Subject: Tracked dredging crawler for ponds and settling tanks

Hello,

We clean sludge from farm ponds, fish farms and settling tanks, and need a tethered tracked crawler that works on the bottom and sends the sludge ashore. We would take 60 a year. Our fitters have hand tools and a welding set, and must be able to repair the machine at the pond.

It should be of the 900 mm working width class and leave no more than 100 mm uncleaned along a straight wall. It has to dig at least 80 mm below the ground it stands on and raise its front edge at least 300 mm. Ponds are up to 10 m deep and the bottom is soft, so ground pressure must stay below 15 kPa. Travel is up to 15 m/min, with turns on the spot.

Our gates and trailers allow 1.1 m width, 2.5 m length and 0.9 m height, without the umbilical. Our hoist lifts 600 kg on a four-leg sling with 2 t shackles.

Sludge leaves through our 4 inch hose (102 mm bore), which hangs on the machine with up to 40 kg. Solids up to 38 mm must pass. We need at least 25 m of head against a closed hose, and about 150 m³/h when the hose lies nearly level.

On the bank we already have a hydraulic power pack (16 MPa, 95 L/min), 24 V at up to 160 W, and wash water at 6 bar. The 50 m umbilical can pull on the machine with 1 kN, from either side. The operator stands ashore in poor visibility and needs to see the working end. One stop button must halt everything.

Regards,
Pond services

The designer's answer:

**What the bottom and the bank allow**

I size everything at 600 kg, or 5.9 kN. At 15 kPa that needs 0.39 m² of ground contact. Two belts 230 mm wide on a 1,080 mm wheelbase give 0.50 m² and 11.9 kPa on average.

The power pack decides the drives: hydraulic motors throughout. Electric submersible motors would need a second supply of several kilowatts, and only 160 W comes down the cable. I share out the oil at full speed: 45 L/min for the pump, 30 for the digging tool and 13 for both tracks, 88 in all against 95.

A slurry pump on the bank could only draw, with 10 m of water column at the very best, and heavy sludge in a long hose uses that up. So the pump goes down with the crawler. In the hull it would need a wide suction hose that bends through the whole lift. I put it on the digging head, behind the tool, with a short rigid duct. The lift then carries the pump as well.

**A head that reaches the wall**

An auger breaks compacted sludge and carries it to the middle. The simple drive is a larger motor on one end, but it would stand some 160 mm outside the head, and that strip along a wall would stay dirty. A chain to the end would run in grit. I drive from the centre: a 50 cm³ orbital motor stands upright on a tower and turns a worm stage with six starts and 30 teeth, a ratio of 5. Two auger halves of opposite hand, 190 mm across, sit on the wheel's shaft. The price is 184 mm in the middle that no flight sweeps; the suction mouths begin there, on both sides of the gear case.

I allow 280 Nm at the auger, which is 2.9 kN at its rim, and 400 Nm at a jam. The motor gives about 105 Nm at 16 MPa, so direct drive would fail. The bought worm set is rated at 300 Nm. That covers steady work but not the jam. Only the relief valve ashore limits that, to 105 x 5 = 525 Nm less losses, and it serves the pump too. So the auger's valve needs a relief plate of its own, set to the worm set's rating.

The gear case is milled aluminium, full of oil held 0.2 bar above the water by a diaphragm. Each shaft exit has an oil seal with a cassette seal outside it. The head is 4 mm S355 sheet with 8 mm end plates. A folded grille closes its front, and its underside is open, so that the auger reaches the sludge.

**Lifting it**

Two welded box arms, 40 mm wide, turn on 25 mm stainless pins in bronze bushes. Two 40/22 cylinders with 70 mm stroke pull the head up from -10 to +30 degrees. Each pulls 876 mm² x 16 MPa = 14 kN. The lever is shortest at the top, 62 mm, which leaves 28 kN x 0.062 m = 1,740 Nm. Taking 140 kg for head, arms and pump at 0.5 m, and 40 kg of hose at 0.33 m, I need about 820 Nm. Counterbalance valves hold the head when oil stops. The arms are welded to the head, so its angle changes with its height; a tilt axis would add pins and two more cylinders in the mud.

**The pump**

A 16 cm³ piston motor turns a 170 mm impeller directly at 2,800 rpm. At 14 MPa it gives 36 Nm in theory, and I count on 33. The rim runs at 25 m/s. Half of u²/g is about 30 m of head with the hose closed.

For 38 mm stones I choose three vanes, half open, and a concentric casing with 40 mm clear around the impeller. A tight spiral would be more efficient but would wedge stones at its tongue. The impeller is cast in 42CrMo4 and hardened to 52 HRC, and it runs against a 450 HB wear plate. The casing is plain cast iron and counts as a wearing part. Bearings and seal form a cartridge held by six M8 screws; three M6 screws keep its oil chamber shut while it is lifted out. Two stays hang the pump's seat from the arms, so the hose's pull doesn't bend the sheet behind the auger.

**Tracks that turn on the spot**

The belts run on ten-tooth sprockets, 720 mm a turn, so 21 rpm gives 15 m/min. A 315 cm³ motor gives 640 Nm at 16 MPa, enough for my 600 Nm peak without a gearbox. That is 600 / 0.115 = 5.2 kN of pull in each belt. At the rated 450 Nm both belts pull 7.9 kN, more than the crawler weighs, so the ground slips first.

In reverse the idler bears both strands, 10.5 kN. Its recoil spring is fitted at 10.7 kN, to yield to a stone and not to the drive. That is only 2% in hand, within a spring's tolerance, and the motor's full 640 Nm brings 11.2 kN. A stronger spring or a lower pressure for the tracks must be settled before release. The spring as drawn gives 20 mm up to a stop. There the wire sees 990 MPa with its curvature counted, so it must be oil-tempered and preset.

The sprocket's overhung load goes into two 32010 taper bearings, so the motor's shaft carries torque only. Its key is hard worked: 37.5 kN on 35 x 3 mm is 357 MPa at peak; its steel must be shown to bear that.

**Hull, hoses and wires**

At 60 a year I want little tooling. Hull, beams and head are laser-cut S355, folded where a bend saves a seam, and welded; pivot holes are finished in line after welding. Round pieces are turned. Casting is kept for the pump casing, bearing housing, impeller and valve hood, whose hollow or curved shapes justify patterns. The auger flights are pressed between helical dies.

The hull floods, so depth loads only the sealed housings. The electronics sit in a turned aluminium pot; at 10 m its lid carries 0.1 MPa over 146 mm, or 1.7 kN. Valves stand on one manifold under a sealed hood. Lamps and umbilical plug in from outside. Lamps, camera and five valve coils draw 5.7 A, or 137 W.

The umbilical enters a guide that swings 55 degrees each way. The pump's hoses arch high, but still bend to three diameters as the head moves. Standard DN12 hose needs more, so a suppler one or wider arches must be found. Wash water feeds four nozzles over the grille.

**Building and repairing it**

The hull is welded and painted first. Valve block and pot go in through the deck hatch, then running gear and belts. The head is built on the bench with auger, gear case and pump, and pinned on. Hoses, lamps and cover follow. In service, twenty screws free the grille. The deck cover has eighteen, but the wash pipes cross over it and come off first.

**Check against the request**

- Working width: met, 900 mm outside and 884 mm inside the head.
- Strip along a wall: met, 60 mm from the outermost hose elbow to the end of the flights.
- Digging and raising: raising met, lip from 102 mm below ground to 363 mm above. Digging missed, as the flights reach only 68 mm: the arms and the cylinders' ears must hold the head 20 mm lower, since more stroke would swing it too near the belts, and its eight hoses must be led anew through the whole lift. At -10 degrees the flights then reach 68 + 20 x cos 10° = about 87 mm, and the raised head hangs 20 x cos 30° = 17 mm lower, its lip still at 346 mm. The rear of the suction duct rises only to about 180 mm.
- Ground pressure: met only on average, 11.9 kPa at 600 kg. The head hangs ahead of the belts, so their front ends bear more, by estimate about 20 kPa with the head raised: missed there. A foam float on the head must carry the excess under water, sized once the crawler is weighed; it costs digging weight, and room for it clear of hoses and lamps is to be shown.
- Speed and turning: 15 m/min met by oil flow; turning in deep sludge to be tested.
- Width and length: met, 947 mm, and 2.28 m with head and guide stretched out.
- Height: met, about 780 mm over the pump's hoses with the head right up.
- Mass: not shown. I plan on 460 kg, but a sum of the pieces comes nearer 520 kg. With 40 kg of hose that is 560 of the hoist's 600 kg, before sling, umbilical, float and mud. To be weighed as it hangs, and lightened if over.
- Sling: missed as it stands. Four lugs take 2 t shackles, but by estimate the centre of gravity lies close behind the front pair, so the sling must be long, with shorter front legs, or the crawler hangs nose down. The front lugs must move forward to the cylinders' cheeks, well ahead of the weighed centre of gravity. The cheeks' strength is to be worked out, and so is room for the lugs, as a pump hose swings close over the right cheek. Hanging level is then to be tested.
- Hose and its weight: met, a 102 mm tail, and 1,740 Nm of lift against 820 Nm with the hose.
- Solids: 40 mm in the casing; to be tested with 38 mm stones through the whole path. The suction mouths are 58 mm high, so a larger stone can get in and jam the pump. Bars across them must keep it out.
- Head and flow: about 30 m calculated. At 150 m³/h, 50 m of hose takes some 12 m, or 4.9 kW of the shaft's 9.7: the pump's efficiency there must be worked out. Both to be tested.
- Oil: 88 L/min without leakage. The motors' data must show that the 7 L/min left cover it.
- Electricity: met once the umbilical's wires are changed, 137 W at 24 V ashore, and 157 W with the wash water's valve. Over 50 m, wires of 2.5 mm² would lose 0.71 ohm x 5.7 A = 4 V and need 28 V ashore, which takes the full 160 W. So the umbilical must get wires of 6 mm², which lose 0.30 ohm x 5.7 A = 1.7 V. They end in a metre of 2.5 mm², which suits the plugs and loses another 0.1 V. That leaves 22.2 V, and the coils are ordered for 24 V ± 10%.
- Depth of 10 m: to be tested, seal by seal.
- Umbilical pull: the guide's lugs bear it with 72 MPa at the stop; the 6 mm wall behind them is to be worked out, then tested. Beyond 55 degrees the crawler must turn.
- View: missed as it stands, then to be tested. Lamps and camera are fitted, but the discharge hose rises right in front of the camera, and no sensor reports head height. The camera must move to the auger's tower, ahead of the hose, with a cable that follows the lift.
- Stop: met for oil and current, it cuts 24 V and power pack, and springs return the valves. The wash water would run on, so I must add a spring-closed valve to its line ashore. The same 24 V holds it open, and its coil takes at most 20 W of the 23 W left there.
- Repair at the pond: met for the pump, by the cartridge; the time it takes is to be tested. Changing belts, augers and worm set with hand tools is to be tried.

**Nose-heavy and half blind**

The lower head, its float, the forward lugs, the camera's new place, the auger's relief plate, the bars at the suction mouths, the thicker wires and the wash water's valve are not in the model that follows. All eight hold up its release, and so do the choices still open on the recoil springs and the pump's hoses. The lugs hold up even a trial lift.

design.py (build123d, millimetres) builds the pieces and their assembly, and ends with product, the parts list, where each made piece names the folder of its shop programs. Its other words: bodies: what moves as one, the first standing still; joins: how the copies of a body hold; joints: a tree, each at 0 in the pose drawn; stops: copies that meet at the end of a range; loops: pins that close a linkage; couples: gears, screws, belts and cables; rolls: how it runs on the floor; springs: their two ends; cables: drawn only; order: each copy with the way it comes from, and how far; show: about six seconds of the product at work; along: threaded on before the wire is fixed; digs: goes into the ground; yearly: how many are made in a year; spec: the ratings, loads, sizes and flows of such a product; drives: what moves each axis; tools: tool points with their payload; unit: two parts of one bought reducer or screw. Part 1 of 4:

FILE: design.py
"""Tracked submersible dredging crawler, 900 mm class: hull, two tracks, lift arms, auger head and slurry pump."""
from collections import namedtuple
from math import acos, atan2, cos, degrees, hypot, pi, radians, sin, tan

from build123d import *


def toward(start, length, angle):
    """The point at a length and an angle from a start, in a plane."""
    return start[0] + length * cos(radians(angle)), start[1] + length * sin(radians(angle))


def ring(diameter, count, first=0):
    """Points on a bolt circle."""
    return [toward((0, 0), diameter / 2, first + 360 * k / count) for k in range(count)]


def face(origin, normal=(0, 0, 1), x_dir=None):
    """A work plane."""
    return Plane(origin, x_dir or ((0, 1, 0) if normal[0] else (1, 0, 0)), normal)


def at(origin, normal=(0, 0, 1), x_dir=None):
    """The place of a piece whose z axis is the normal."""
    return face(origin, normal, x_dir).location


SIDES = (-1, 1)
UP, DOWN, FORE, AFT = (0, 0, 1), (0, 0, -1), (0, -1, 0), (0, 1, 0)

# Stock and standards
COVER_T, SHEET, WALL, PLATE, LUG, DISC = 3, 4, 6, 8, 12, 20
BEND_R = {SHEET: 5, WALL: 8}
EDGE_BREAK = 0.3  # on grille and deck cover, which the crew lifts off by hand
PITCH = {3: 0.5, 5: 0.8, 6: 1, 8: 1.25, 10: 1.5, 12: 1.75, 18: 1.5}
CLEAR = {3: 3.2, 5: 5.5, 6: 6.6, 8: 9, 10: 11, 12: 13, 20: 21}
FINE = 1.5
PORT, PORT_DEPTH = 18, 19  # ISO 9974
GLAND, LARGE_GLAND = 12, 20  # M12 and M20 x 1.5, of cable glands and underwater connectors
SOCKET_NOSE, SOCKET_SHANK, HOOD_SHANK, PLUG_GRIP, PLUG_L = 14, 18, 12, 8, 32
JOURNAL, BEARING_D, BEARING_W, RACE_D = 25, 52, 15, 33.6  # 6205 and 7205
SEAT, BEARING_SEAT = JOURNAL + 0.01, BEARING_D - 0.02  # k5 and N7
SEAL_W, OIL_SEAL_D, SHIM = 7, 47, 1
CLIP_T, CLIP_GROOVE = 1.2, (23.9, BEARING_W + 0.1, BEARING_W + 1.4)  # DIN 471 25 x 1.2: the groove's root, and its flanks from the bearing's shoulder
SLIP, TIGHT, PIN_PLAY, SIDE_PLAY, WELD_PLAY = 0.05, 0.08, 0.15, 1, 0.3  # spigots, pressed bushes, pins, eyes between welded ears, bosses in cut holes
CORD, RING_SEAT = 2, 2.8  # an O-ring round a spigot, and the bore's chamfer that squeezes it by 18%
CENTRE, WHEEL_KEY, LONG_KEY, WORM_KEY, PUMP_KEY = 2.5, 56, 50, 28, 22  # depth of centre holes; lengths of keys
KEYS = {20: (6, 6, 3.5), 25: (8, 7, 4), 32: (10, 8, 5), 40: (12, 8, 5)}  # DIN 6885: width, height, depth in the shaft

# Tracks: 230 x 72 x 40 rubber belts
TRACK_X, TRACK_W, TRACK_PITCH, LINKS, TEETH = 335, 230, 72, 40, 10
AXLE_Z, WHEEL_R, CARCASS_R, TOOTH_R = 145, 108, 127, 128
WHEELBASE = (LINKS - TEETH) * TRACK_PITCH / 2
IDLER_Y = -515
SPROCKET_Y = IDLER_Y + WHEELBASE
ROLLER_D, ROLLER_WAIST, ROLLER_YS, AXLE_THREAD = 84, (44, 33), (-285, -75, 135, 345), 24
ROLLER_Z = AXLE_Z - WHEEL_R + ROLLER_D / 2
BEAM_GAP, BEAM_LOW, BEAM_TOP, BEAM_NOSE, BEAM_FRONT, BEAM_REAR = 134, 59, 194, -550, -365, 415
BEAM_X, SKID_Y = TRACK_X - BEAM_GAP / 2 - WALL, IDLER_Y + WHEELBASE / 2
FORK_GAP, FORK_BACK, RECOIL, SLACKEN, IDLER_HUB_D = 120, 162, 20, 45, 68  # the rod screws the idler back by SLACKEN for a change of belt
SHOE_L, SHOE_H, SHOE_T, SHOE_SLOT, SHOE_WAY = 40, 25, 15, 25.6, 160
RAIL_L, RAIL_H, RAIL_NOSE, RAIL_TAIL = 255, 30, (115, 14), (35, 17)  # nose and tail by length and height
# 239 N/mm and 10.7 kN fitted: in reverse the idler bears twice the belt's pull, 10.5 kN at peak torque
SPRING_Y, SPRING_D, SPRING_WIRE, SPRING_COILS, SPRING_FITTED, SPRING_FREE = -244, 75, 15, 10, 230, 275
ABUTMENT_Y, TENSION_ROD_L, NUT_H, FORK_H = SPRING_Y + SPRING_FITTED, 390, 18, 44
SPRING_PILOT, STOP_D, STOP_WALL = 12, 42, 3
STOP_L = SPRING_FITTED - SPRING_PILOT - RECOIL
CROSS_YS, CROSS_W, CROSS_H, CROSS_WALL = (-130, 225), 60, 120, 3

# Final drives, measured outward from the motor's face
DRIVE_X, DRIVE_D, DRIVE_FLANGE, DRIVE_END = 225, 130, 37, 86
TAPER_BORE, TAPER_D, TAPER_W, TAPER_ZS = 50, 80, 20, (20, 54)  # 32010
CUP_SEAT, SPROCKET_SEAT = TAPER_D - 0.025, TRACK_X - DISC / 2 - DRIVE_X
DRIVE_BOLTS, SPROCKET_BOLTS = ring(150, 6), ring(82, 6)
SAE_PILOT, SAE_BOLTS, SAE_FLANGE = 82.55, ring(106.4, 4, 45), 13  # SAE A four-bolt flange, M12
MOTOR_PAD, MOTOR_PORTS, TRAVEL_DRAIN = 50, ((8, -42), (-8, -78)), (0, -118)
TRAVEL_SHAFT, DRIVE_SOCKET, NUT_RELIEF = 32, 64, (47.6, 18, 21)
MOUNT_R, MOUNT_TAIL, MOUNT_RIB_AT, MOUNT_RIB_LEAN, MOUNT_RIB_H = 92, (275, 32), (-15, 85), 13, 50

# Hull
HULL_FRONT, HULL_REAR, TUB_X, HULL_X, DECK_X, CHAMFER = -260, 715, 210, 328, 258, 45
APRON_Z, FLOOR_Z, SHOULDER_Z, BROW_Z, DECK_Z = 110, 235, 340, 503, 537
APRON_LEAN, FOREDECK_SLOPE, CHEEK_Y = 10, 11, -400
INNER_FRONT, INNER_REAR = HULL_FRONT + WALL, HULL_REAR - WALL
FOREDECK_END = toward((HULL_FRONT, BROW_Z), (DECK_Z - BROW_Z) / sin(radians(FOREDECK_SLOPE)), FOREDECK_SLOPE)
DECK_FRONT = FOREDECK_END[0] + WALL * sin(radians(FOREDECK_SLOPE))
FOREDECK = face((0, HULL_FRONT, BROW_Z), (0, *toward((0, 0), 1, 90 + FOREDECK_SLOPE)))
FRONT_FACE, REAR_FACE = face((0, HULL_FRONT, 0), FORE), face((0, HULL_REAR, 0), AFT, (-1, 0, 0))
COVER_FRONT, DECK_ROW, DECK_PITCH, DECK_COLUMNS = -72, -38, 145, (-235, -136, 0, 136, 235)
DECK_SCREWS = [(x, DECK_ROW + DECK_PITCH * k) for k in range(6) for x in DECK_COLUMNS if k in (0, 5) or abs(x) == DECK_COLUMNS[-1]]
TEE_PORTS, DRAIN_PORT, AUGER_PORTS = ((0, 400), (0, 355)), (-118, 455), ((126, 455), (86, 455))
PUMP_PORTS, PUMP_DRAIN_PORT, SUPPLY_PORTS, REAR_DRAIN_PORT = ((-22, 36), (22, 36)), (28, 95), ((80, 425), (-80, 425)), (14, 497)
FRONT_LAMPS, FRONT_SOCKETS, CAMERA_AT = [(s * 206, 30) for s in SIDES], [(s * 150, 72) for s in SIDES], (-90, 72)
REAR_SOCKETS, SUPPLY_SOCKET = ((150, 440), (-150, 440)), (-30, 497)
FRONT_SLINGS, REAR_SLINGS = [(s * 246, 100) for s in SIDES], [(s * 290, 485) for s in SIDES]
WALL_RIB_Z, WALL_RIB_H, ROOF_RIB_Y, ROOF_RIB_H = 427, 50, 25, 35  # ribs that carry the cylinders' 14 kN
REAR_LAMP_X, SHELF_Z, SHELF_OUT = 202, 494, 52
HOSE_WINDOWS = [(s * 138, 392) for s in SIDES]

# Umbilical guide
GUIDE_Y, GUIDE_Z, GUIDE_L, GUIDE_W, GUIDE_H, GUIDE_ROOF, GUIDE_LUG_W, GUIDE_TURN = 830, 440, 355, 130, 124, 150, 70, 46
ROPE_EYE = (38, 95, 30)
GUIDE_SWING = degrees(acos(GUIDE_LUG_W / (GUIDE_W - 2 * SHEET)))

# Lift; the head's sizes are taken from the middle of its trough with the head level
ARM_X, ARM_W, ARM_GAP, BOSS_D, BOSS_L, BUSH_D, PIVOT = 193, 40, 50, 50, 44, 32, (-335, 435)
LIFT_POSE, LIFT_RANGE = 10, (-10, 30)
LINE_BAR = 28  # lets drill and reamer through the hull's sides to the arm ears
HEAD_PIVOT, ARM_KNEE, ARM_HOLLOW, ARM_R, BRACKET_TOP = (503, 312), (240, 344), (276, 250), 32, 476
CYLINDER_X, CYLINDER_PIVOT, ROD_PIVOT, CHEEK_GAP, ROD_GAP, SMALL_PIN = 291, (-440, 503), (100, 177), 42, 28, 20
CYLINDER_BORE, ROD_D, BARREL_END, BANJO_ZS, BANJO_SEAT = 40, 22, 258, (52, 208), 31
CYLINDER_CLOSED, CYLINDER_STROKE, PISTON_ZS = 311.5, 70, (-250, -224)  # the stroke's ends are the lift's stops
KEEPER_BITE, KEEPER_SLOT, KEEPER_OFFSET, KEEPER_SCREWS = 4, 4.4, 9, ((0, -12), (0, 12))  # after DIN 15058

# Head and grille
HEAD_W, HEAD_BACK, ROOF_SLOPE, SKIRT = 900, 110, 30, ((110, -102), (92, -120))
HEAD_INNER = HEAD_W / 2 - PLATE
FOLD, GRILLE_LEGS, GRILLE_ANGLES = (-133, 16), (199, 143), (53, -81)
SLOT_W, SLOT_L, SLOT_PITCH, ROW_PITCH, FIRST_ROW, COLUMNS, ROWS = 19, 48, 26.7, 56, 37, 32, (3, 2)
BAR_W, GRILLE_PITCH, SIDE_SCREWS = 25, 104, (76, -45)
GRILLE_XS = [GRILLE_PITCH * (k - 3.5) for k in range(8)]
GRILLE_FACES = [face((0, *FOLD), (0, *toward((0, 0), 1, a + s * 90))) for a, s in zip(GRILLE_ANGLES, (1, -1))]
BAR_ROWS = (GRILLE_LEGS[0] - BAR_W / 2, BAR_W / 2 - GRILLE_LEGS[1])
GRILLE_SCREWS = [[(x, bar) for x in GRILLE_XS] + [(s * (HEAD_INNER - 8), side) for s in SIDES] for bar, side in zip(BAR_ROWS, SIDE_SCREWS)]
GRILLE_LINE = (toward(FOLD, GRILLE_LEGS[0], GRILLE_ANGLES[0]), FOLD, toward(FOLD, GRILLE_LEGS[1], GRILLE_ANGLES[1]))
ROOF_EDGE = toward(GRILLE_LINE[0], SHEET + PLATE, GRILLE_ANGLES[0] - 90)
TOWER_W, TOWER_D, TOWER_Y, TOWER_TOP, TOWER_CAP = 130, 100, 55, 228, 15
DUCT_X, DUCT_TAIL, DUCT_LOW = 150, (68, 375), -50
STAY_X, STAY_Y, STAY_W, STAY_TOP = ARM_X - ARM_W / 2 - WALL, 170, 30, (125, 115)

# Auger and its worm stage
AUGER_AT, AUGER_D, AUGER_TUBE, AUGER_PITCH, AUGER_START, AUGER_L, COLLAR, FLIGHTS = (-18, -10), 190, 76, 128, 91, 324, 5, 5
HUB_COLLAR, HUB_PLUG, AUGER_KEY_X, TUBE_PLUG, TAIL_SEAT = 16, 44, 105, AUGER_TUBE - 2 * SHEET - 0.5, COLLAR - 14 - BEARING_W
MODULE, STARTS, WHEEL_TEETH, WORM_PITCH_D, WORM_L, WORM_TOP, WHEEL_D, WHEEL_W, WHEEL_BORE, WHEEL_HUB = 4, 6, 30, 40, 64, 120, 131, 32, 40, (62, 30)
WORM_Y = (WORM_PITCH_D + MODULE * WHEEL_TEETH) / 2
MOTOR_Y = AUGER_AT[0] + WORM_Y
CASE_X, CASE_R, CASE_BORE, CASE_BACK, WORM_BEARING, WHEEL_BEARING, FILLER_Y = 45, 81, 134, HEAD_BACK - SHEET - AUGER_AT[0], 42, 37, 14
COVER_BOLTS, CAP_BOLTS, STUB_BOLTS = ring(149, 4, 45), ring(68, 4, 45), ring(56, 4, 45)
CASE_BOLTS, CASE_DOWELS, DOWEL, DOWEL_IN = [(s * 33, t * 58) for s in SIDES for t in SIDES], [(s * 33, -40) for s in SIDES], 8, 12  # seen from behind
COVER_SEALS, CAP_SEALS = (57, 65), (74, 82)  # a lip seal for the oil, and outside it a cassette seal against the sand
COUPLING_Z, COUPLING_L, SET_SCREW_IN = 91, 128, 14
WORM_KEY_Z = WORM_TOP - 2 - WORM_KEY / 2
WHEEL_SEAT, COUPLING_SCREWS = WHEEL_BORE + 0.04, [face((24, 0, s * (COUPLING_L / 2 - SET_SCREW_IN)), (1, 0, 0)) for s in SIDES]
CASE_ANODE, ANODE_THREAD = face((CASE_X, 100, 35), (1, 0, 0)), 13

# Pump, measured up from its seat
PUMP_Y, PUMP_Z, PUMP_TOP, OUTLET, OUTLET_Z, OUTLET_SOCKET = 312, 20, 325, (-95, -134), 145, 100
OUTLET_D, OUTLET_L, OUTLET_COLLAR, BARB_D, BARB_W, BARBS = 102, 60, (112, 5), 105, 6, (14, 30, 46)  # tail for 4 inch hose (ISO 1307, 102 bore), 25 clear of the arm for its wall and clamp
SCROLL_R, THROAT_AT, THROAT_R, SCROLL_H, CAST_WALL, DRAFT = 136, (14, -68), 60, 84, 9, 2  # 40 clear round the impeller, so that no stone wedges
VOLUTE_TOP, VOLUTE_BORE, PUMP_FLANGE_D, WEAR_D, INLET_D, SEAT_BORE, BOSS_TOP, SPOTFACE = 100, 174, 208, 190, 96, 106, 88, 30
VOLUTE_BOLTS = [toward((0, 0), SCROLL_R + 9, a) for a in (-45, 52, 135, 190)]
PUMP_BOLTS, CARTRIDGE_BOLTS = ring(191, 6), ring(191, 3, 30)  # the three keep the oil chamber shut while the cartridge is lifted out
ISO_PILOT, ISO_BOLTS, ISO_SQUARE, MOTOR_FLANGE = 80, ring(100, 4), 95, 14  # ISO 3019-2, 80 mm spigot
IMPELLER_D, VANES, VANE_LOW, HUB_LOW, SHROUD_LOW, IMPELLER_TOP, PUMP_SHAFT = 170, 3, 14, 50, 76, 84, 20
SEAL_SEAT, PUMP_BEARINGS, HOUSING_Z, HOUSING_PILOT, PILOT_TOP, SLEEVE_Z, SLEEVE_L = 110, (130, 215), 112, 150, 120, 245, 60
NECK_D, KNEE_Z, MOTOR_BEND, MOTOR_HEAD = 88, 72, 35, 88
EYE_SEAT, EYE_FACE = face((NECK_D / 2 - 3, 0, 244), (1, 0, 0), (0, 1, 1)), 26
OIL_DRAIN, DRAIN_FACE = face((0, 78.5, 137), AFT), 16
PUMP_STROP = ((-41, -21, 288), (-1, -0.4, 0)), ((-104, -8, 322), (0, 1, 0)), ((-41, 21, 288), (1, -0.6, -0.6))  # the wire loop that pairs with the eye: places and headings
DUCT_Z, FLUSH_X = (DUCT_LOW + PUMP_Z - LUG) / 2, 32
LOCK_GROOVE = (OUTLET_SOCKET - 3, -15.5, -8.5)  # three set screws keep the outlet spigot in
OUTLET_SCREWS = [face((*toward(OUTLET, LOCK_GROOVE[0] / 2 + 8, a), OUTLET_Z - 12), (*toward((0, 0), 1, a), 0), UP) for a in (110, 230, 350)]
PUMP_KEYS = HUB_LOW + 17, SLEEVE_Z + 15

# Valve block and junction pot
BLOCK_Y, BLOCK_W, BLOCK_L, BLOCK_H, GASKET, HOOD_H, GLAND_SEAT, HOOD_RIM = 150, 270, 330, 60, 1.6, 138, 136, 27
STATIONS = [50 * (k - 2) for k in range(5)]  # lift, auger, pump, left track, right track
VALVE_BOLTS = ((-21.5, -15.5), (19, -16.25), (19, 16.25), (-21.5, 15.5))  # ISO 4401 size 03
VALVE_AB, VALVE_PT, VALVE_H, VALVE_THREAD, WORK_Z, GALLERY_X, GALLERY_Z, FEED_LEAN = 8.75, 10.4, 42, 11, 44, 18, 20, 14
VALVE_PORTS = [p for s in SIDES for p in ((s * VALVE_AB, 0), (0, s * VALVE_PT))]
GALLERY_D, GALLERY_L, DRILLING, DRAIN_Y, DRAIN_XS = 25, 180, 12, 142, (-100, -68, 84)
STACKED, SANDWICH_H = (0, 3, 4), 40  # the stations that hold a load stand on counterbalance valves
BLOCK_ANODES = [face((s * 95, -BLOCK_L / 2, BLOCK_H / 2), FORE) for s in SIDES]
HOOD_BOLTS = [(s * (BLOCK_W / 2 - 9), y) for s in SIDES for y in range(-125, 126, 50)] + [(x, s * (BLOCK_L / 2 - 9)) for s in SIDES for x in (-50, 50)]
BLOCK_BOLTS = [(x, y) for x in (-100, 100) for y in (-135, 135)]
POT_Y, POT_D, POT_BORE, POT_H, POT_FLOOR, LID_T = 570, 180, 146, 66, 16, 10
POT_BOLTS, LID_BOLTS, LID_GLANDS = ring(70, 3, 90), ring(164, 6), ring(90, 7, -90)
RING_GROOVE = (POT_BORE - 4.8, -7, -3)
BOARD_L, BOARD_W, BOARD_T, STANDOFF = 110, 88, 1.6, 8
BOARD_BOLTS = [(x, y) for x in (-49, 49) for y in (-38, 38)]

# Pipes, hoses and lamps
PIPE_D, PIPE_WALL, PIPE_R, PIPE_FRONT, PIPE_KNEE, PIPE_CORNER = 22, 2, 66, -335, 520, (292, 642, 560)
CLAMP_H, CLAMP_SCREWS, CLAMP_YS, CROSS_CLAMP_X = 17.5, ((0, -16.5), (0, 16.5)), (58, 482), 92  # DIN 3015 size 3
CROSS_PIPE_Y, CROSS_PIPE_L, NOZZLE_XS, NOZZLE_DIP, NOZZLE_THREAD = -2, 820, (-372, -126, 126, 372), 40, 10
PIPE_X, PIPE_Z = toward((HULL_X - CHAMFER / 2, DECK_Z - CHAMFER / 2), CLAMP_H, 45)
WATER_HOSE, WATER_ELBOW, WATER_END, LEAD, MULTICORE, UMBILICAL, GUARDED_HOSE = 22, (95, 50), 56, 6, 11, 62, 19  # an elbow by its reach and rise
# Oil lines DN8, DN12 and DN20: ISO 9974 studs, and swivel nuts on 24 degree cones to ISO 8434-1 (10S, 15L, 22L)
OilLine = namedtuple("OilLine", "dn hose bore port nut pitch stud spanner elbow end")
SMALL = OilLine(8, 14, 7, PORT, 18, FINE, 12, 22, (62, 36), 46)
LARGE = OilLine(12, 23, 12, 22, 22, FINE, 14, 27, (80, 42), 56)
MAIN = OilLine(20, 30, 19, 27, 30, 2, 16, 36, (90, 48), 66)
COLLAR_H, NUT_LIFT, NUT_GRIP, UNION_PLAY, TEE = 7, 10, 10, 0.5, (80, 46)
LAMP_D, LAMP_BODY, LAMP_HEIGHT, LAMP_NOSE, LEDS = 112, 76, 62, 28, [(0, 0), *ring(52, 6)]


# ---------------------------------------------------------------- sketches and features that many pieces share

def turned(*corners):
    """Half section of a round piece from (diameter, z) corners; a third number chamfers that corner."""
    with BuildSketch(Plane.XZ) as section:
        Polygon(*[(c[0] / 2, c[1]) for c in corners], align=None)
        for d, z, size in (c for c in corners if len(c) == 3):
            chamfer(section.vertices().sort_by_distance((d / 2, z, 0))[0], size)
    return section.sketch


def both_ends(*corners):
    """Corners of a section that is the same on both sides of z = 0."""
    return [*corners, *[(c[0], -c[1], *c[2:]) for c in reversed(corners)]]


def outline(plane, *corners):
    """A polygon; a third number rounds that corner."""
    with BuildSketch(plane) as shape:
        Polygon(*[c[:2] for c in corners], align=None)
        for x, y, radius in (c for c in corners if len(c) == 3):
            fillet(shape.vertices().sort_by_distance((x, y, 0))[0], radius)
    return shape.sketch


def nosed(plane, centre, radius, *corners):
    """A lug: corners that run anticlockwise, closed by tangents to a round nose."""
    def touch(corner, hand):
        dx, dy = corner[0] - centre[0], corner[1] - centre[1]
        return toward(centre, radius, degrees(atan2(dy, dx) + hand * acos(radius / hypot(dx, dy))))
    body = outline(Plane.XY, centre, touch(corners[0], -1), *corners, touch(corners[-1], 1))
    with BuildSketch(plane) as shape:
        add(body)
        with Locations(centre):
            Circle(radius)
    return shape.sketch


def beside(line, distance):
    """A polyline moved to its left, and the angle by which it turns left at each point."""
    ways = [degrees(atan2(b[1] - a[1], b[0] - a[0])) for a, b in zip(line, line[1:])]
    turns = [0, *[(b - a + 180) % 360 - 180 for a, b in zip(ways, ways[1:])], 0]
    return [toward(p, distance / cos(radians(t / 2)), w + t / 2 + 90) for p, w, t in zip(line, [ways[0], *ways], turns)], turns


def folded(plane, line, thickness):
    """Section of a bent sheet that lies to the left of a polyline."""
    other, turns = beside(line, thickness)
    near = [(*p, BEND_R[thickness] + thickness * (t > 0)) if t else p for p, t in zip(line, turns)]
    far = [(*p, BEND_R[thickness] + thickness * (t < 0)) if t else p for p, t in zip(other, turns)]
    return outline(plane, *near, *reversed(far))


def holes(plane, points, diameter, depth):
    """Plain holes, down from a plane."""
    with Locations(plane), Locations(*points):
        Cylinder(diameter / 2, depth, align=(Align.CENTER, Align.CENTER, Align.MAX), mode=Mode.SUBTRACT)


def tapped(plane, points, thread, depth):
    """Blind tapped holes, drilled two pitches deeper than the thread."""
    holes(plane, points, thread, depth)
    holes(plane, points, thread - PITCH[thread], depth + 2 * PITCH[thread])


def boss(plane, diameter, height, points=((0, 0),)):
    """Round bosses, up from a plane."""
    with Locations(plane), Locations(*points):
        Cylinder(diameter / 2, height, align=(Align.CENTER, Align.CENTER, Align.MIN))


def hexagon(plane, across_flats):
    with BuildSketch(plane) as shape:
        RegularPolygon(across_flats / 2, 6, major_radius=False)
    return shape.sketch


def level(z):
    return Plane.XY.offset(z)


def keyseat(shaft, z, length):
    """A DIN 6885 A seat on the +x side of a shaft."""
    width, _, depth = KEYS[shaft]
    with BuildSketch(face((shaft / 2 - depth, 0, z), (1, 0, 0))) as seat:
        SlotOverall(length, width, rotation=90)
    extrude(seat.sketch, depth + 1, mode=Mode.SUBTRACT)


def key_top(shaft):
    return shaft / 2 + KEYS[shaft][1] - KEYS[shaft][2]


def keyway_reach(shaft):
    return key_top(shaft) + 0.3


def keyway(shaft, low, high):
    """A DIN 6885 keyway on the +x side of a bore."""
    with Locations((0, 0, low)):
        Box(keyway_reach(shaft), KEYS[shaft][0], high - low, align=(Align.MIN, Align.CENTER, Align.MIN), mode=Mode.SUBTRACT)


def pin_seat(plane, pin, thickness):
    """A pin's hole, and the two tapped holes of its keeper on the plane's +x side."""
    holes(plane, [(0, 0)], pin, thickness)
    holes(plane, [(pin / 2 + KEEPER_OFFSET, y) for _, y in KEEPER_SCREWS], 6, thickness)


def roof(y):
    """The point of the shroud's sloping top at y."""
    return y, ROOF_EDGE[1] - (y - ROOF_EDGE[0]) * tan(radians(ROOF_SLOPE))


def roof_face(y):
    return face((0, *roof(y)), (0, *toward((0, 0), 1, 90 - ROOF_SLOPE)))


def clamp_seat(side, y):
    """The seat of a pipe clamp on the hull's chamfer; its x runs along the pipe."""
    return face((side * (HULL_X - CHAMFER / 2), y, DECK_Z - CHAMFER / 2), (side, 0, 1))


# ---------------------------------------------------------------- hull

def make_tub():
    top = SHOULDER_Z + SHEET
    with BuildPart() as tub:
        extrude(folded(Plane.XZ.offset(-INNER_REAR), ((-TUB_X, top), (-TUB_X, FLOOR_Z), (TUB_X, FLOOR_Z), (TUB_X, top)), SHEET), INNER_REAR - INNER_FRONT)
        holes(face((0, BLOCK_Y, FLOOR_Z + SHEET)), BLOCK_BOLTS, CLEAR[10], SHEET)
        holes(face((0, POT_Y, FLOOR_Z + SHEET)), POT_BOLTS, CLEAR[6], SHEET)
        with BuildSketch(level(FLOOR_Z)):  # the hull floods and drains through the hose windows
            with Locations(*HOSE_WINDOWS):
                RectangleRounded(96, 60, 12)
        extrude(amount=SHEET, mode=Mode.SUBTRACT)
    return tub.part


def make_right_shoulder():
    line = ((TUB_X, SHOULDER_Z), (HULL_X, SHOULDER_Z), (HULL_X, DECK_Z - CHAMFER), (HULL_X - CHAMFER, DECK_Z), (DECK_X, DECK_Z))
    with BuildPart() as shoulder:
        extrude(folded(Plane.XZ.offset(-INNER_REAR), line, SHEET), INNER_REAR - CHEEK_Y)
        extrude(outline(Plane.YZ, (INNER_FRONT, SHOULDER_Z), (INNER_FRONT, SHOULDER_Z + 22), (PIVOT[0], 400), (CHEEK_Y, 462), (CHEEK_Y, SHOULDER_Z)), HULL_X, mode=Mode.SUBTRACT)
        holes(Plane.YZ.offset(HULL_X), [PIVOT], LINE_BAR, SHEET)
        for y in CLAMP_YS:
            holes(clamp_seat(1, y), CLAMP_SCREWS, 6, SHEET)
    return shoulder.part


def make_left_shoulder():
    right = make_right_shoulder()
    with BuildPart() as shoulder:
        mirror(right, Plane.YZ)
    return shoulder.part


def make_front_wall():
    crease = FLOOR_Z - 3
    line = (FOREDECK_END, (HULL_FRONT, BROW_Z), (HULL_FRONT, crease), (HULL_FRONT + (crease - APRON_Z) * tan(radians(APRON_LEAN)), APRON_Z))
    with BuildPart() as wall:
        extrude(folded(Plane.YZ, line, WALL), DECK_X, both=True)
        with Locations(*[(s * (TUB_X + 50), HULL_FRONT, SHOULDER_Z / 2) for s in SIDES]):  # room for the belts
            Box(100, 100, SHOULDER_Z, mode=Mode.SUBTRACT)
        holes(FRONT_FACE, [*TEE_PORTS, DRAIN_PORT, *AUGER_PORTS], SMALL.nut + UNION_PLAY, WALL)
        holes(FOREDECK, [PUMP_DRAIN_PORT], SMALL.nut + UNION_PLAY, WALL)
        holes(FOREDECK, PUMP_PORTS, LARGE.nut + UNION_PLAY, WALL)
        holes(FOREDECK, FRONT_LAMPS, CLEAR[10], WALL)
        holes(FOREDECK, [*FRONT_SOCKETS, CAMERA_AT], GLAND, WALL)
    return wall.part


def make_rear_wall():
    edge = BEND_R[SHEET] + SHEET
    half = ((TUB_X, FLOOR_Z, edge), (TUB_X, SHOULDER_Z, 3), (HULL_X, SHOULDER_Z, edge), (HULL_X, DECK_Z - CHAMFER, edge), (HULL_X - CHAMFER, DECK_Z, edge))
    with BuildPart() as wall:
        extrude(outline(Plane.XY, *half, *[(-x, z, r) for x, z, r in reversed(half)]), -WALL)
        holes(Plane.XY, SUPPLY_PORTS, MAIN.nut + UNION_PLAY, WALL)
        holes(Plane.XY, [REAR_DRAIN_PORT], SMALL.nut + UNION_PLAY, WALL)
        holes(Plane.XY, REAR_SOCKETS, GLAND, WALL)
        holes(Plane.XY, [SUPPLY_SOCKET], LARGE_GLAND, WALL)
    return wall.part


def rib(length, height):
    with BuildPart() as bar:
        Box(length, PLATE, height, align=(Align.CENTER, Align.CENTER, Align.MAX))
    return bar.part


def make_wall_rib():
    return rib(2 * DECK_X, WALL_RIB_H)


def make_roof_rib():
    return rib(2 * HEAD_INNER, ROOF_RIB_H)


def make_clamp_pad():
    """Doubles the shoulder under a pipe clamp's screws"""
    with BuildPart() as pad:
        Box(24, 48, PLATE, align=(Align.CENTER, Align.CENTER, Align.MAX))
        holes(Plane.XY, CLAMP_SCREWS, 6, PLATE)
    return pad.part


def make_deck_frame():
    with BuildPart() as frame:
        with BuildSketch():
            with Locations((0, (DECK_FRONT + INNER_REAR) / 2)):
                Rectangle(2 * DECK_X, INNER_REAR - DECK_FRONT)
            with Locations((0, DECK_ROW + 2.5 * DECK_PITCH)):  # hatch
                RectangleRounded(2 * DECK_COLUMNS[-1] - 36, 5 * DECK_PITCH - 36, 25, mode=Mode.SUBTRACT)
        extrude(amount=-PLATE)
        holes(Plane.XY, DECK_SCREWS, 8, PLATE)
    return frame.part


def make_deck_cover():
    with BuildPart() as cover:
        with BuildSketch():
            with Locations((0, (COVER_FRONT + HULL_REAR) / 2)):
                RectangleRounded(2 * DECK_X, HULL_REAR - COVER_FRONT, 4)
        extrude(amount=COVER_T)
        holes(level(COVER_T), DECK_SCREWS, CLEAR[8], COVER_T)
    return cover.part


def make_cheek():
    low, high = SHOULDER_Z + SHEET, DECK_Z - SHEET
    with BuildPart() as cheek:
        extrude(nosed(Plane.YZ, CYLINDER_PIVOT, 26, (HULL_FRONT, low), (DECK_FRONT, low), (DECK_FRONT, high), (CHEEK_Y, high)), LUG / 2, both=True)
        pin_seat(face((LUG / 2, *CYLINDER_PIVOT), (1, 0, 0)), SMALL_PIN, LUG)
        holes(Plane.YZ.offset(LUG / 2), [PIVOT], LINE_BAR, LUG)
        with BuildSketch(face((0, (HULL_FRONT + DECK_FRONT) / 2, (low + high) / 2), (1, 0, 0))):  # window inside the hull
            RectangleRounded(125, 144, 25)
        extrude(amount=LUG, both=True, mode=Mode.SUBTRACT)
    return cheek.part


def make_cheek_ear():
    tail, high = PIVOT[0] + 28, DECK_Z - CHAMFER - 6
    with BuildPart() as ear:
        extrude(nosed(Plane.YZ, CYLINDER_PIVOT, 24, (tail, 388, 4), (tail, high, 4), (CHEEK_Y - 2, high, 6)), LUG / 2, both=True)
        holes(Plane.YZ.offset(LUG / 2), [CYLINDER_PIVOT], SMALL_PIN, LUG)
        holes(Plane.YZ.offset(LUG / 2), [PIVOT], LINE_BAR, LUG)
    return ear.part


def make_arm_ear():
    wall, top = HULL_FRONT - PIVOT[0], BRACKET_TOP - PIVOT[1]
    with BuildPart() as ear:
        extrude(nosed(Plane.YZ, (0, 0), 30, (wall, -75), (wall, top), (wall - 48, top)), PLATE / 2, both=True)
        pin_seat(Plane.YZ.offset(PLATE / 2), JOURNAL, PLATE)
    return ear.part


def make_ear_bridge():
    with BuildPart() as bridge:
        Box(ARM_GAP + 2 * PLATE, 40, WALL, align=(Align.CENTER, Align.MAX, Align.MIN))
    return bridge.part


def make_lamp_shelf():
    with BuildPart() as shelf:
        extrude(nosed(Plane.XY, (0, 0), 22, (-30, -SHELF_OUT), (30, -SHELF_OUT)), -WALL)
        holes(Plane.XY, [(0, 0)], CLEAR[10], WALL)
    return shelf.part


def make_sling_lug():
    """Takes the pin of a 2 t shackle"""
    eye = (0, 35)
    with BuildPart() as lug:
        extrude(nosed(Plane.YZ, eye, 21, (-32, 0), (32, 0)), LUG / 2, both=True)
        holes(Plane.YZ.offset(LUG / 2), [eye], 18, LUG)
    return lug.part


def make_guide_lug():
    half, root = GUIDE_LUG_W / 2, HULL_REAR - GUIDE_Y
    with BuildPart() as lug:
        extrude(nosed(Plane.XY, (0, 0), half, (-half, root), (half, root)), PLATE / 2, both=True)
        pin_seat(face((0, 0, PLATE / 2), UP, FORE), JOURNAL, PLATE)
    return lug.part


def make_guide_channel():
    half = GUIDE_W / 2
    with BuildPart() as channel:
        extrude(folded(Plane.XZ, ((-half, GUIDE_H), (-half, 0), (half, 0), (half, GUIDE_H)), SHEET), -GUIDE_L)
        extrude(outline(Plane.YZ, (0, 0), (GUIDE_L, 0), (GUIDE_L, GUIDE_H), (50, GUIDE_H, 110), (0, 70, 40)), half, both=True, mode=Mode.INTERSECT)
        boss(Plane.XY, 84, SHEET)
        holes(level(SHEET), [(0, 0)], BOSS_D + WELD_PLAY, SHEET)
    return channel.part


def make_guide_doubler():
    """Carries the guide's weight from the side walls to the boss"""
    half = GUIDE_W / 2 - 10
    with BuildPart() as plate:
        extrude(nosed(Plane.XY, (0, 0), 38, (half, 10), (half, 120, 8), (-half, 120, 8), (-half, 10)), PLATE)
        holes(level(PLATE), [(0, 0)], BOSS_D + WELD_PLAY, PLATE)
    return plate.part


def make_rope_lug():
    """Takes the shackle of the umbilical's strain rope, and no hoist"""
    foot = SHEET + PLATE - ROPE_EYE[2]
    with BuildPart() as lug:
        extrude(nosed(Plane.YZ, (0, 0), 17, (-22, foot), (22, foot)), PLATE / 2, both=True)
        holes(Plane.YZ.offset(PLATE / 2), [(0, 0)], 14, PLATE)
    return lug.part


def make_guide_roof():
    with BuildPart() as plate:
        Box(GUIDE_W - 2 * SHEET, GUIDE_ROOF, SHEET, align=(Align.CENTER, Align.MAX, Align.MAX))
    return plate.part


# ---------------------------------------------------------------- undercarriage

def make_cross_member():
    with BuildPart() as member:
        with BuildSketch(Plane.YZ):
            RectangleRounded(CROSS_W, CROSS_H, 2 * CROSS_WALL)
            RectangleRounded(CROSS_W - 2 * CROSS_WALL, CROSS_H - 2 * CROSS_WALL, CROSS_WALL, mode=Mode.SUBTRACT)
        extrude(amount=BEAM_X - WALL, both=True)
    return member.part


def make_cross_cap():
    """Seals a cross member's end, and is welded flat on the track beam."""
    with BuildPart() as cap:
        with BuildSketch(Plane.YZ):
            RectangleRounded(CROSS_W + 2 * PLATE, CROSS_H, WALL)
        extrude(amount=WALL / 2, both=True)
    return cap.part


def make_cross_gusset():
    """Ties the top of a cross member to the top of the beam."""
    high = FLOOR_Z - CROSS_WALL - BEAM_TOP
    with BuildPart() as gusset:
        extrude(outline(Plane.XZ, (0, 0), (70, 0), (70, WALL), (WALL, high), (0, high)), WALL / 2, both=True)
    return gusset.part


def make_track_beam():
    half, rail = BEAM_GAP / 2 + WALL, 30
    side = ((BEAM_REAR, BEAM_LOW), (BEAM_REAR, BEAM_TOP), (BEAM_FRONT, BEAM_TOP), (BEAM_FRONT, AXLE_Z + rail), (BEAM_NOSE, AXLE_Z + rail, 6),
            (BEAM_NOSE, AXLE_Z - rail - 5, 6), (BEAM_FRONT, BEAM_LOW))
    with BuildPart() as beam:
        extrude(folded(Plane.XZ.offset(-BEAM_REAR), ((half, BEAM_LOW), (half, BEAM_TOP), (-half, BEAM_TOP), (-half, BEAM_LOW)), WALL), BEAM_REAR - BEAM_NOSE)
        extrude(outline(Plane.YZ, *side), half, both=True, mode=Mode.INTERSECT)
        with BuildSketch(Plane.YZ):
            with Locations((IDLER_Y + SLACKEN + SHOE_L / 2 + 3, AXLE_Z)):  # the idler's shoes slide here
                RectangleRounded(SHOE_WAY, SHOE_SLOT, 6, align=(Align.MAX, Align.CENTER))
            with Locations((SPRING_Y - 47, AXLE_Z - 7), (ABUTMENT_Y + LUG + 50, AXLE_Z - 7)):  # a spanner reaches the tension nuts here, and silt is rinsed out
                RectangleRounded(90, 64, 14)
            with Locations(*[((a + b) / 2, BEAM_LOW) for a, b in (ROLLER_YS[:2], ROLLER_YS[2:])]):  # stones fall out between the rollers
                SlotOverall(130, 80)
        extrude(amount=half, both=True, mode=Mode.SUBTRACT)
        with BuildSketch(level(BEAM_TOP)):  # silt falls through here
            with Locations((0, CROSS_YS[0] - 85), *[(0, CROSS_YS[1] + s * 90) for s in SIDES]):
                RectangleRounded(84, 85, 15)
        extrude(amount=-WALL, mode=Mode.SUBTRACT)
        holes(Plane.YZ.offset(half), [(y, ROLLER_Z) for y in ROLLER_YS], CLEAR[12], 2 * half)
    return beam.part


def make_slide_rail():
    """Backs the beam's nose above the slot, and carries the idler's side load on to the top flange; its tail passes over the spanner window."""
    tail, step = RAIL_L - RAIL_TAIL[0], RAIL_H - RAIL_TAIL[1]
    with BuildPart() as rail:
        extrude(outline(Plane.YZ, (0, 0), (tail - step, 0), (tail, step), (RAIL_L, step), (RAIL_L, RAIL_H), (RAIL_NOSE[0], RAIL_H), (0, RAIL_NOSE[1])), LUG / 2, both=True)
    return rail.part


def make_slide_shoe():
    with BuildPart() as shoe:
        with BuildSketch():
            RectangleRounded(SHOE_L, SHOE_H, 4)
        extrude(amount=SHOE_T)
        holes(level(SHOE_T), [(0, 0)], CLEAR[12], SHOE_T)
    return shoe.part


def make_belt_skid():
    """Carries the middle of the belt's top run by its steel cores, between the guide horns."""
    high = AXLE_Z + WHEEL_R - 1 - BEAM_TOP
    half = ((45, 0), (90, high - 14, 6), (50, high, 80))
    with BuildPart() as skid:
        extrude(outline(Plane.YZ, *half, *[(-c[0], *c[1:]) for c in reversed(half)]), LUG / 2, both=True)
        with BuildSketch(face((0, 0, high / 2), (1, 0, 0))):
            SlotOverall(90, 28)
        extrude(amount=LUG, both=True, mode=Mode.SUBTRACT)
    return skid.part


def make_stop_tube():
    """Guides the recoil spring, and stops its seat before the coils close."""
    with BuildPart() as tube:
        boss(Plane.XY, STOP_D, STOP_L)
        Hole(STOP_D / 2 - STOP_WALL)
    return tube.part


def make_spring_abutment():
    half, top = BEAM_GAP / 2, BEAM_TOP - WALL - AXLE_Z
    with BuildPart() as plate:
        extrude(outline(Plane.XZ, (-half, -top), (half, -top), (half, top, 10), (-half, top, 10)), -LUG)
        holes(Plane.XZ, [(0, 0)], CLEAR[20], LUG)
    return plate.part


def make_beam_end():
    """Closes the beam where the motor plate bears on it."""
    half, top, low = BEAM_GAP / 2, BEAM_TOP - WALL, BEAM_LOW + 14
    with BuildPart() as plate:
        extrude(outline(Plane.XZ, (-half, low), (half, low), (half, top, 10), (-half, top, 10)), WALL)
        holes(Plane.XZ.offset(WALL), [(0, (low + top) / 2)], 60, WALL)
    return plate.part


def make_motor_plate():
    with BuildPart() as plate:
        extrude(nosed(Plane.XY, (0, 0), MOUNT_R, *[(MOUNT_TAIL[0], s * MOUNT_TAIL[1], 6) for s in SIDES]), -LUG)
        holes(Plane.XY, [(0, 0)], DRIVE_D + 0.8, LUG)
        holes(Plane.XY, DRIVE_BOLTS, 10, LUG)
    return plate.part


def make_motor_rib():
    """Two of these make a channel of the motor plate, deepest where it leaves the beam."""
    with BuildPart() as web:
        extrude(outline(Plane.XZ, (0, 0), (0, -10), (110, -MOUNT_RIB_H, 40), (185, -MOUNT_RIB_H, 40), (270, -6), (270, 0)), PLATE / 2, both=True)
    return web.part


def make_drive_housing():
    inner, outer, back = TAPER_ZS[0] + TAPER_W, TAPER_ZS[1], DRIVE_FLANGE + LUG
    with BuildPart() as housing:
        revolve(turned((SAE_PILOT, 0, RING_SEAT), (DRIVE_D, 0, 1), (DRIVE_D, DRIVE_FLANGE), (170, DRIVE_FLANGE, 1), (170, back, 1), (100, back), (100, DRIVE_END, 1),
                       (CUP_SEAT, DRIVE_END, 1), (CUP_SEAT, outer), (72, outer), (72, inner), (CUP_SEAT, inner), (CUP_SEAT, 10, 0.5), (SAE_PILOT, 10)))
        tapped(face((0, 0, 0), DOWN), SAE_BOLTS, 12, 21)
        holes(level(back), DRIVE_BOLTS, CLEAR[10], LUG)
    return housing.part


def make_drive_shaft():
    """Hollow, with an M50 x 1.5 thread for the locknut at its inner end. The motor's shaft floats in it on its key."""
    (root, near, far), collar, flange, end = NUT_RELIEF, TAPER_ZS[1] + TAPER_W, SPROCKET_SEAT - LUG, SPROCKET_SEAT + 18
    with BuildPart() as shaft:
        revolve(turned((TRAVEL_SHAFT + SLIP, 8, 1), (TAPER_BORE, 8, 1), (TAPER_BORE, near), (root, near), (root, far), (TAPER_BORE + 0.01, far), (TAPER_BORE + 0.01, collar),
                       (60, collar, 1), (60, flange), (104, flange, 1), (104, SPROCKET_SEAT, 1), (TAPER_BORE - SLIP, SPROCKET_SEAT), (TAPER_BORE - SLIP, end, 1),
                       (42, end, 1), (42, DRIVE_SOCKET), (TRAVEL_SHAFT + SLIP, DRIVE_SOCKET)))
        keyway(TRAVEL_SHAFT, 8, DRIVE_SOCKET)
        holes(level(SPROCKET_SEAT), SPROCKET_BOLTS, 10, LUG)
    return shaft.part


def make_sprocket():
    tooth = outline(Plane.XY, (WHEEL_R - 6, -24), (TOOTH_R, -9, 6), (TOOTH_R, 9, 6), (WHEEL_R - 6, 24))
    with BuildPart() as sprocket:
        with BuildSketch() as plate:
            Circle(WHEEL_R)
            with PolarLocations(0, TEETH, 90):
                add(tooth)
            fillet([v for v in plate.vertices() if abs(hypot(v.X, v.Y) - WHEEL_R) < 0.01], 6)
        extrude(amount=DISC)
        holes(level(DISC), [(0, 0)], TAPER_BORE, DISC)
        holes(level(DISC), SPROCKET_BOLTS, CLEAR[10], DISC)
        holes(level(DISC), ring(152, 5, 90), 38, DISC)
    return sprocket.part


def wheel_shoulder(gap):
    return gap / 2 - 4 - SEAL_W - BEARING_W


def make_roller():
    end, seat = BEAM_GAP / 2 - 2, wheel_shoulder(BEAM_GAP)
    with BuildPart() as roller:
        revolve(turned(*both_ends((36, seat), (BEARING_SEAT, seat), (BEARING_SEAT, end, 1), (ROLLER_D, end, 2), (ROLLER_D, ROLLER_WAIST[1]), ROLLER_WAIST)))
    return roller.part


def make_idler_hub():
    end, seat = FORK_GAP / 2 - 2, wheel_shoulder(FORK_GAP)
    with BuildPart() as hub:
        revolve(turned(*both_ends((40, seat), (BEARING_SEAT, seat), (BEARING_SEAT, end, 1), (IDLER_HUB_D, end, 1))))
    return hub.part


def make_idler_disc():
    with BuildPart() as disc:
        Cylinder(WHEEL_R, DISC)
        holes(level(DISC / 2), [(0, 0)], IDLER_HUB_D + WELD_PLAY, DISC)
        holes(level(DISC / 2), ring(142, 6), 44, DISC)
    return disc.part


def clip_groove(gap):
    """Root and flanks of the groove whose circlip takes a wheel's side load."""
    root, near, far = CLIP_GROOVE
    return root, wheel_shoulder(gap) + near, wheel_shoulder(gap) + far


def axle(gap):
    root, near, far = clip_groove(gap)
    with BuildPart() as shaft:
        revolve(turned(*both_ends((0, gap / 2), (JOURNAL, gap / 2, 1), (JOURNAL, far), (root, far), (root, near), (JOURNAL, near), (JOURNAL, wheel_shoulder(gap)), (31, wheel_shoulder(gap), 0.5))))
        for s in SIDES:
            tapped(face((0, 0, s * gap / 2), (0, 0, s)), [(0, 0)], 12, AXLE_THREAD)
    return shaft.part


def make_roller_axle():
    return axle(BEAM_GAP)


def make_idler_axle():
    return axle(FORK_GAP)


def make_idler_fork():
    half = FORK_GAP / 2 + WALL
    with BuildPart() as fork:
        extrude(folded(Plane.XY, ((half, -16), (half, FORK_BACK), (-half, FORK_BACK), (-half, -16)), WALL), FORK_H / 2, both=True)
        holes(Plane.YZ.offset(half), [(0, 0)], CLEAR[12], 2 * half)
        holes(face((0, FORK_BACK, 0), AFT), [(0, 0)], 20, WALL)  # M20 x 1.5
    return fork.part


def make_fork_block():
    with BuildPart() as block:
        Box(FORK_GAP - 2 * BEND_R[WALL], FORK_H, DISC, align=(Align.CENTER, Align.CENTER, Align.MIN))
        holes(level(DISC), [(0, 0)], 20, DISC)  # M20 x 1.5
    return block.part


def make_spring_seat():
    pilot = SPRING_D - 2 * SPRING_WIRE - 1
    with BuildPart() as seat:
        revolve(turned((CLEAR[20], -WALL), (SPRING_D, -WALL, 0.5), (SPRING_D, 0), (pilot, 0), (pilot, SPRING_PILOT, 1), (CLEAR[20], SPRING_PILOT)))
    return seat.part


def make_recoil_spring():
    with BuildPart() as spring:
        boss(Plane.XY, SPRING_D, SPRING_FITTED)
        Hole(SPRING_D / 2 - SPRING_WIRE)
    return spring.part


# ---------------------------------------------------------------- arms and pivots

def make_arm_plate():
    with BuildPart() as plate:
        extrude(nosed(Plane.YZ, HEAD_PIVOT, ARM_R, (*ARM_KNEE, 60), roof(8), roof(HEAD_BACK), (HEAD_BACK, 50), (*ARM_HOLLOW, 60)), SHEET / 2, both=True)
        holes(Plane.YZ.offset(SHEET / 2), [HEAD_PIVOT], BOSS_D + WELD_PLAY, SHEET)
    return plate.part


def arm_web(line):
    with BuildPart() as web:
        extrude(folded(Plane.YZ, line, SHEET), ARM_W / 2 - SHEET, both=True)
    return web.part


def make_arm_top():
    high = ARM_KNEE[1] - 4
    return arm_web(((HEAD_PIVOT[0] - 22, high), (ARM_KNEE[0] + 2, high), toward(roof(14), 4.4, 90)))


def make_arm_bottom():
    return arm_web(((HEAD_BACK + 4, 60), (ARM_HOLLOW[0] - 1, ARM_HOLLOW[1] + 3), (HEAD_PIVOT[0] - 22, HEAD_PIVOT[1] - ARM_R)))


def make_pivot_boss():
    with BuildPart() as tube:
        revolve(turned(*both_ends((BUSH_D, BOSS_L / 2, 0.5), (BOSS_D, BOSS_L / 2, 1))))
    return tube.part


def make_pivot_bush():
    flange = (ARM_GAP - BOSS_L) / 2 - SIDE_PLAY
    with BuildPart() as bush:
        revolve(turned((JOURNAL, -18, 0.5), (BUSH_D + TIGHT, -18, 0.5), (BUSH_D + TIGHT, 0), (42, 0), (42, flange, 0.5), (JOURNAL, flange, 0.5)))
    return bush.part


def pin(diameter, span):
    """A pivot pin with a cross slot for its keeper; z = 0 is the outer face of the ear."""
    with BuildPart() as part:
        revolve(turned((0, -span), (diameter - PIN_PLAY, -span, 1), (diameter - PIN_PLAY, 10, 1), (0, 10)))
        with Locations((diameter / 2 - KEEPER_BITE, 0, 0)):
            Box(KEEPER_BITE, diameter, KEEPER_SLOT, align=(Align.MIN, Align.CENTER, Align.MIN), mode=Mode.SUBTRACT)
    return part.part


def make_pivot_pin():
    return pin(JOURNAL, ARM_GAP + 2 * PLATE + 2)


def make_cylinder_pin():
    return pin(SMALL_PIN, CHEEK_GAP + 2 * LUG + 2)


def make_rod_pin():
    return pin(SMALL_PIN, ROD_GAP + 2 * LUG + 2)


def make_keeper():
    with BuildPart() as keeper:
        with BuildSketch():
            with Locations((-KEEPER_BITE / 2, 0)):
                RectangleRounded(2 * KEEPER_OFFSET + KEEPER_BITE, 44, 3)
        extrude(amount=SHEET)
        holes(level(SHEET), KEEPER_SCREWS, CLEAR[6], SHEET)
    return keeper.part


# ---------------------------------------------------------------- head

def make_shroud():
    with BuildPart() as shroud:
        extrude(folded(Plane.YZ, (SKIRT[1], SKIRT[0], roof(HEAD_BACK), ROOF_EDGE), SHEET), HEAD_INNER, both=True)
        with BuildSketch(face((0, HEAD_BACK, DUCT_Z), AFT)):  # suction mouths
            with GridLocations(DUCT_X + CASE_X - SHEET, 0, 2, 1):
                RectangleRounded(DUCT_X - CASE_X - SHEET, PUMP_Z - LUG - DUCT_LOW, 8)
        extrude(amount=-SHEET, mode=Mode.SUBTRACT)
        holes(roof_face(MOTOR_Y + 1), [(0, 0)], 82, SHEET)
        back = face((0, HEAD_BACK, AUGER_AT[1]), AFT)
        holes(back, CASE_BOLTS, CLEAR[10], SHEET)
        holes(back, CASE_DOWELS, DOWEL + 0.2, SHEET)
    return shroud.part


def make_end_plate():
    (top, fold, lip), _ = beside(GRILLE_LINE, SHEET)
    rim, _ = beside((SKIRT[1], SKIRT[0], roof(HEAD_BACK), ROOF_EDGE), -SHEET)
    with BuildPart() as plate:
        extrude(outline(Plane.YZ, top, (*fold, 6), (*lip, 3), *[(*p, 12) for p in rim[:3]]), PLATE / 2, both=True)
        stub = face((PLATE / 2, *AUGER_AT), (1, 0, 0))
        holes(stub, [(0, 0)], 33.5, PLATE)  # the stub centres on the auger before it is tightened
        holes(stub, STUB_BOLTS, 8, PLATE)
    return plate.part

def make_grille():
    with BuildPart() as grille:
        extrude(folded(Plane.YZ, GRILLE_LINE, SHEET), HEAD_W / 2, both=True)
        for plane, rows, hand, screws in zip(GRILLE_FACES, ROWS, (1, -1), GRILLE_SCREWS):
            with Locations(plane), Locations((0, hand * (FIRST_ROW + ROW_PITCH * (rows - 1) / 2))), GridLocations(SLOT_PITCH, ROW_PITCH, COLUMNS, rows):
                Box(SLOT_W, SLOT_L, 3 * SHEET, mode=Mode.SUBTRACT)
            holes(plane, screws, CLEAR[8], SHEET)
    return grille.part


def make_grille_bar():
    with BuildPart() as bar:
        Box(2 * HEAD_INNER, BAR_W, PLATE, align=(Align.CENTER, Align.CENTER, Align.MAX))
        holes(Plane.XY, [(x, 0) for x in GRILLE_XS], 8, PLATE)
    return bar.part


def make_grille_lug():
    with BuildPart() as lug:
        extrude(outline(Plane.XY, (8, -18), (8, 18), (-11, 18, 6), (-11, -18, 6)), -PLATE)
        holes(Plane.XY, [(0, 0)], 8, PLATE)
    return lug.part


def make_head_ear():
    with BuildPart() as ear:
        extrude(nosed(Plane.YZ, ROD_PIVOT, 23, roof(18), roof(HEAD_BACK - 6)), LUG / 2, both=True)
        pin_seat(face((LUG / 2, *ROD_PIVOT), (1, 0, 0), (0, -1, -1)), SMALL_PIN, LUG)
    return ear.part


def make_tower():
    with BuildPart() as tower:
        with BuildSketch(face((0, TOWER_Y, 0))):
            RectangleRounded(TOWER_W, TOWER_D, 2 * SHEET)
            RectangleRounded(TOWER_W - 2 * SHEET, TOWER_D - 2 * SHEET, SHEET, mode=Mode.SUBTRACT)
        extrude(amount=TOWER_TOP - TOWER_CAP)
        split(bisect_by=roof_face(TOWER_Y))
    return tower.part


def make_tower_plate():
    """Seat of the auger motor, with a wing on each side for the cross pipe's clamps."""
    inner, outer, front, back = TOWER_W / 2, CROSS_CLAMP_X + 16, CROSS_PIPE_Y - 26, CROSS_PIPE_Y + 26
    half = ((inner + 10, TOWER_Y - TOWER_D / 2, 3), (inner + 10, front, 3), (outer, front, 3), (outer, back, 3), (inner, back, 3),
            (inner, TOWER_Y + TOWER_D / 2, 8), (inner - 15, MOTOR_Y + 54, 8))
    with BuildPart() as plate:
        extrude(outline(Plane.XY, *half, *[(-x, y, r) for x, y, r in reversed(half)]), -TOWER_CAP)
        holes(Plane.XY, [(0, MOTOR_Y)], SAE_PILOT + 1.5, TOWER_CAP)  # the motor centres on its coupling before it is tightened
        holes(face((0, MOTOR_Y, 0)), SAE_BOLTS, 12, TOWER_CAP)
        for s in SIDES:
            holes(face((s * CROSS_CLAMP_X, CROSS_PIPE_Y, 0)), CLAMP_SCREWS, 6, TOWER_CAP)
    return plate.part


def make_duct_wall():
    """One side of the suction duct, with a port in its tail for backflushing."""
    with BuildPart() as wall:
        extrude(folded(Plane.XY, ((DUCT_X, HEAD_BACK), (DUCT_X, HEAD_BACK + 30), DUCT_TAIL, (0, DUCT_TAIL[1])), SHEET), DUCT_Z - DUCT_LOW, both=True)
        holes(face((0, DUCT_TAIL[1], 0), AFT), [(FLUSH_X, 0)], PORT, SHEET)
    return wall.part


def make_port_boss():
    with BuildPart() as collar:
        boss(Plane.XY, 34, PLATE)
        Hole(PORT / 2)
    return collar.part


def make_duct_floor():
    half = ((DUCT_X + 6, HEAD_BACK), (DUCT_X + 6, HEAD_BACK + 32, 15), (DUCT_TAIL[0] + 4, DUCT_TAIL[1] + 6, 15))
    with BuildPart() as floor:
        extrude(outline(Plane.XY, *half, *[(-c[0], *c[1:]) for c in reversed(half)]), -SHEET)
    return floor.part


def make_pump_seat():
    front, back = STAY_Y - PUMP_Y, STAY_Y + STAY_W - PUMP_Y
    tab = ((DUCT_X + 6, front - 15), (STAY_X, front - 5), (STAY_X, back), (DUCT_X + 8, back + 10))  # takes the stay
    half = ((DUCT_X + 6, HEAD_BACK - PUMP_Y), *tab, (DUCT_X + 12, 10, 30), (92, 138, 20))
    with BuildPart() as seat:
        extrude(outline(Plane.XY, *half, *[(-c[0], *c[1:]) for c in reversed(half)]), -LUG)
        holes(Plane.XY, [(0, 0)], SEAT_BORE + 0.8, LUG)
        holes(Plane.XY, VOLUTE_BOLTS, 10, LUG)
    return seat.part


def make_seat_stay():
    """Hangs the pump seat from the arm, so that pump and discharge hose don't bend the shroud"""
    (y, top), low = STAY_TOP, PUMP_Z - LUG
    with BuildPart() as stay:
        extrude(outline(Plane.YZ, (STAY_Y, low), (STAY_Y + STAY_W, low), (y + STAY_W, top), (y, top)), WALL / 2, both=True)
    return stay.part


# ---------------------------------------------------------------- auger and worm stage

def make_auger_tube():
    with BuildPart() as tube:
        boss(Plane.XY, AUGER_TUBE, AUGER_L)
        Hole(AUGER_TUBE / 2 - SHEET)
    return tube.part


def flight_rise(radius):
    """Half of a flight's thickness, measured along the axis."""
    return SHEET / 2 * hypot(1, AUGER_PITCH / (2 * pi * radius))


def make_right_flight():
    inner, outer = AUGER_TUBE / 2 + 0.1, AUGER_D / 2
    with BuildPart() as flight:
        with BuildLine() as path:
            Helix(AUGER_PITCH, AUGER_PITCH / 2 - 0.5, inner)  # half a turn, less the root gap of its butt weld
        section = outline(Plane.XZ, (inner, -flight_rise(inner)), (outer, -flight_rise(outer)), (outer, flight_rise(outer)), (inner, flight_rise(inner)))
        sweep(section, path.line, is_frenet=True)
    return flight.part


def make_left_flight():
    right = make_right_flight()
    with BuildPart() as flight:
        mirror(right, Plane.XZ)
    return flight.part


def make_drive_hub():
    with BuildPart() as hub:
        revolve(turned((JOURNAL + SLIP, -HUB_COLLAR, 1), (AUGER_TUBE, -HUB_COLLAR, 1), (AUGER_TUBE, 0), (TUBE_PLUG, 0), (TUBE_PLUG, HUB_PLUG, 1), (JOURNAL + SLIP, HUB_PLUG, 0.5)))
        keyway(JOURNAL, -HUB_COLLAR, HUB_PLUG)
        holes(face((-AUGER_TUBE / 2, 0, -HUB_COLLAR / 2), (-1, 0, 0)), [(0, 0)], 8, AUGER_TUBE / 2)  # set screw
    return hub.part


def make_tail_hub():
    with BuildPart() as hub:
        revolve(turned((0, -34), (TUBE_PLUG, -34, 1), (TUBE_PLUG, 0), (AUGER_TUBE, 0), (AUGER_TUBE, COLLAR, 1), (BEARING_SEAT, COLLAR, 1), (BEARING_SEAT, TAIL_SEAT), (40, TAIL_SEAT), (40, -28), (0, -28)))
    return hub.part


def make_auger_stub():
    """z = 0 is the end plate's outer face."""
    hub = AUGER_START + AUGER_L + COLLAR - HEAD_W / 2
    with BuildPart() as stub:
        revolve(turned((0, hub - 30), (JOURNAL, hub - 30, 1), (JOURNAL, hub + 3), (32, hub + 3, 0.5), (32, 0), (76, 0), (76, PLATE, 1), (0, PLATE)))
        holes(level(PLATE), STUB_BOLTS, CLEAR[8], PLATE)
    return stub.part
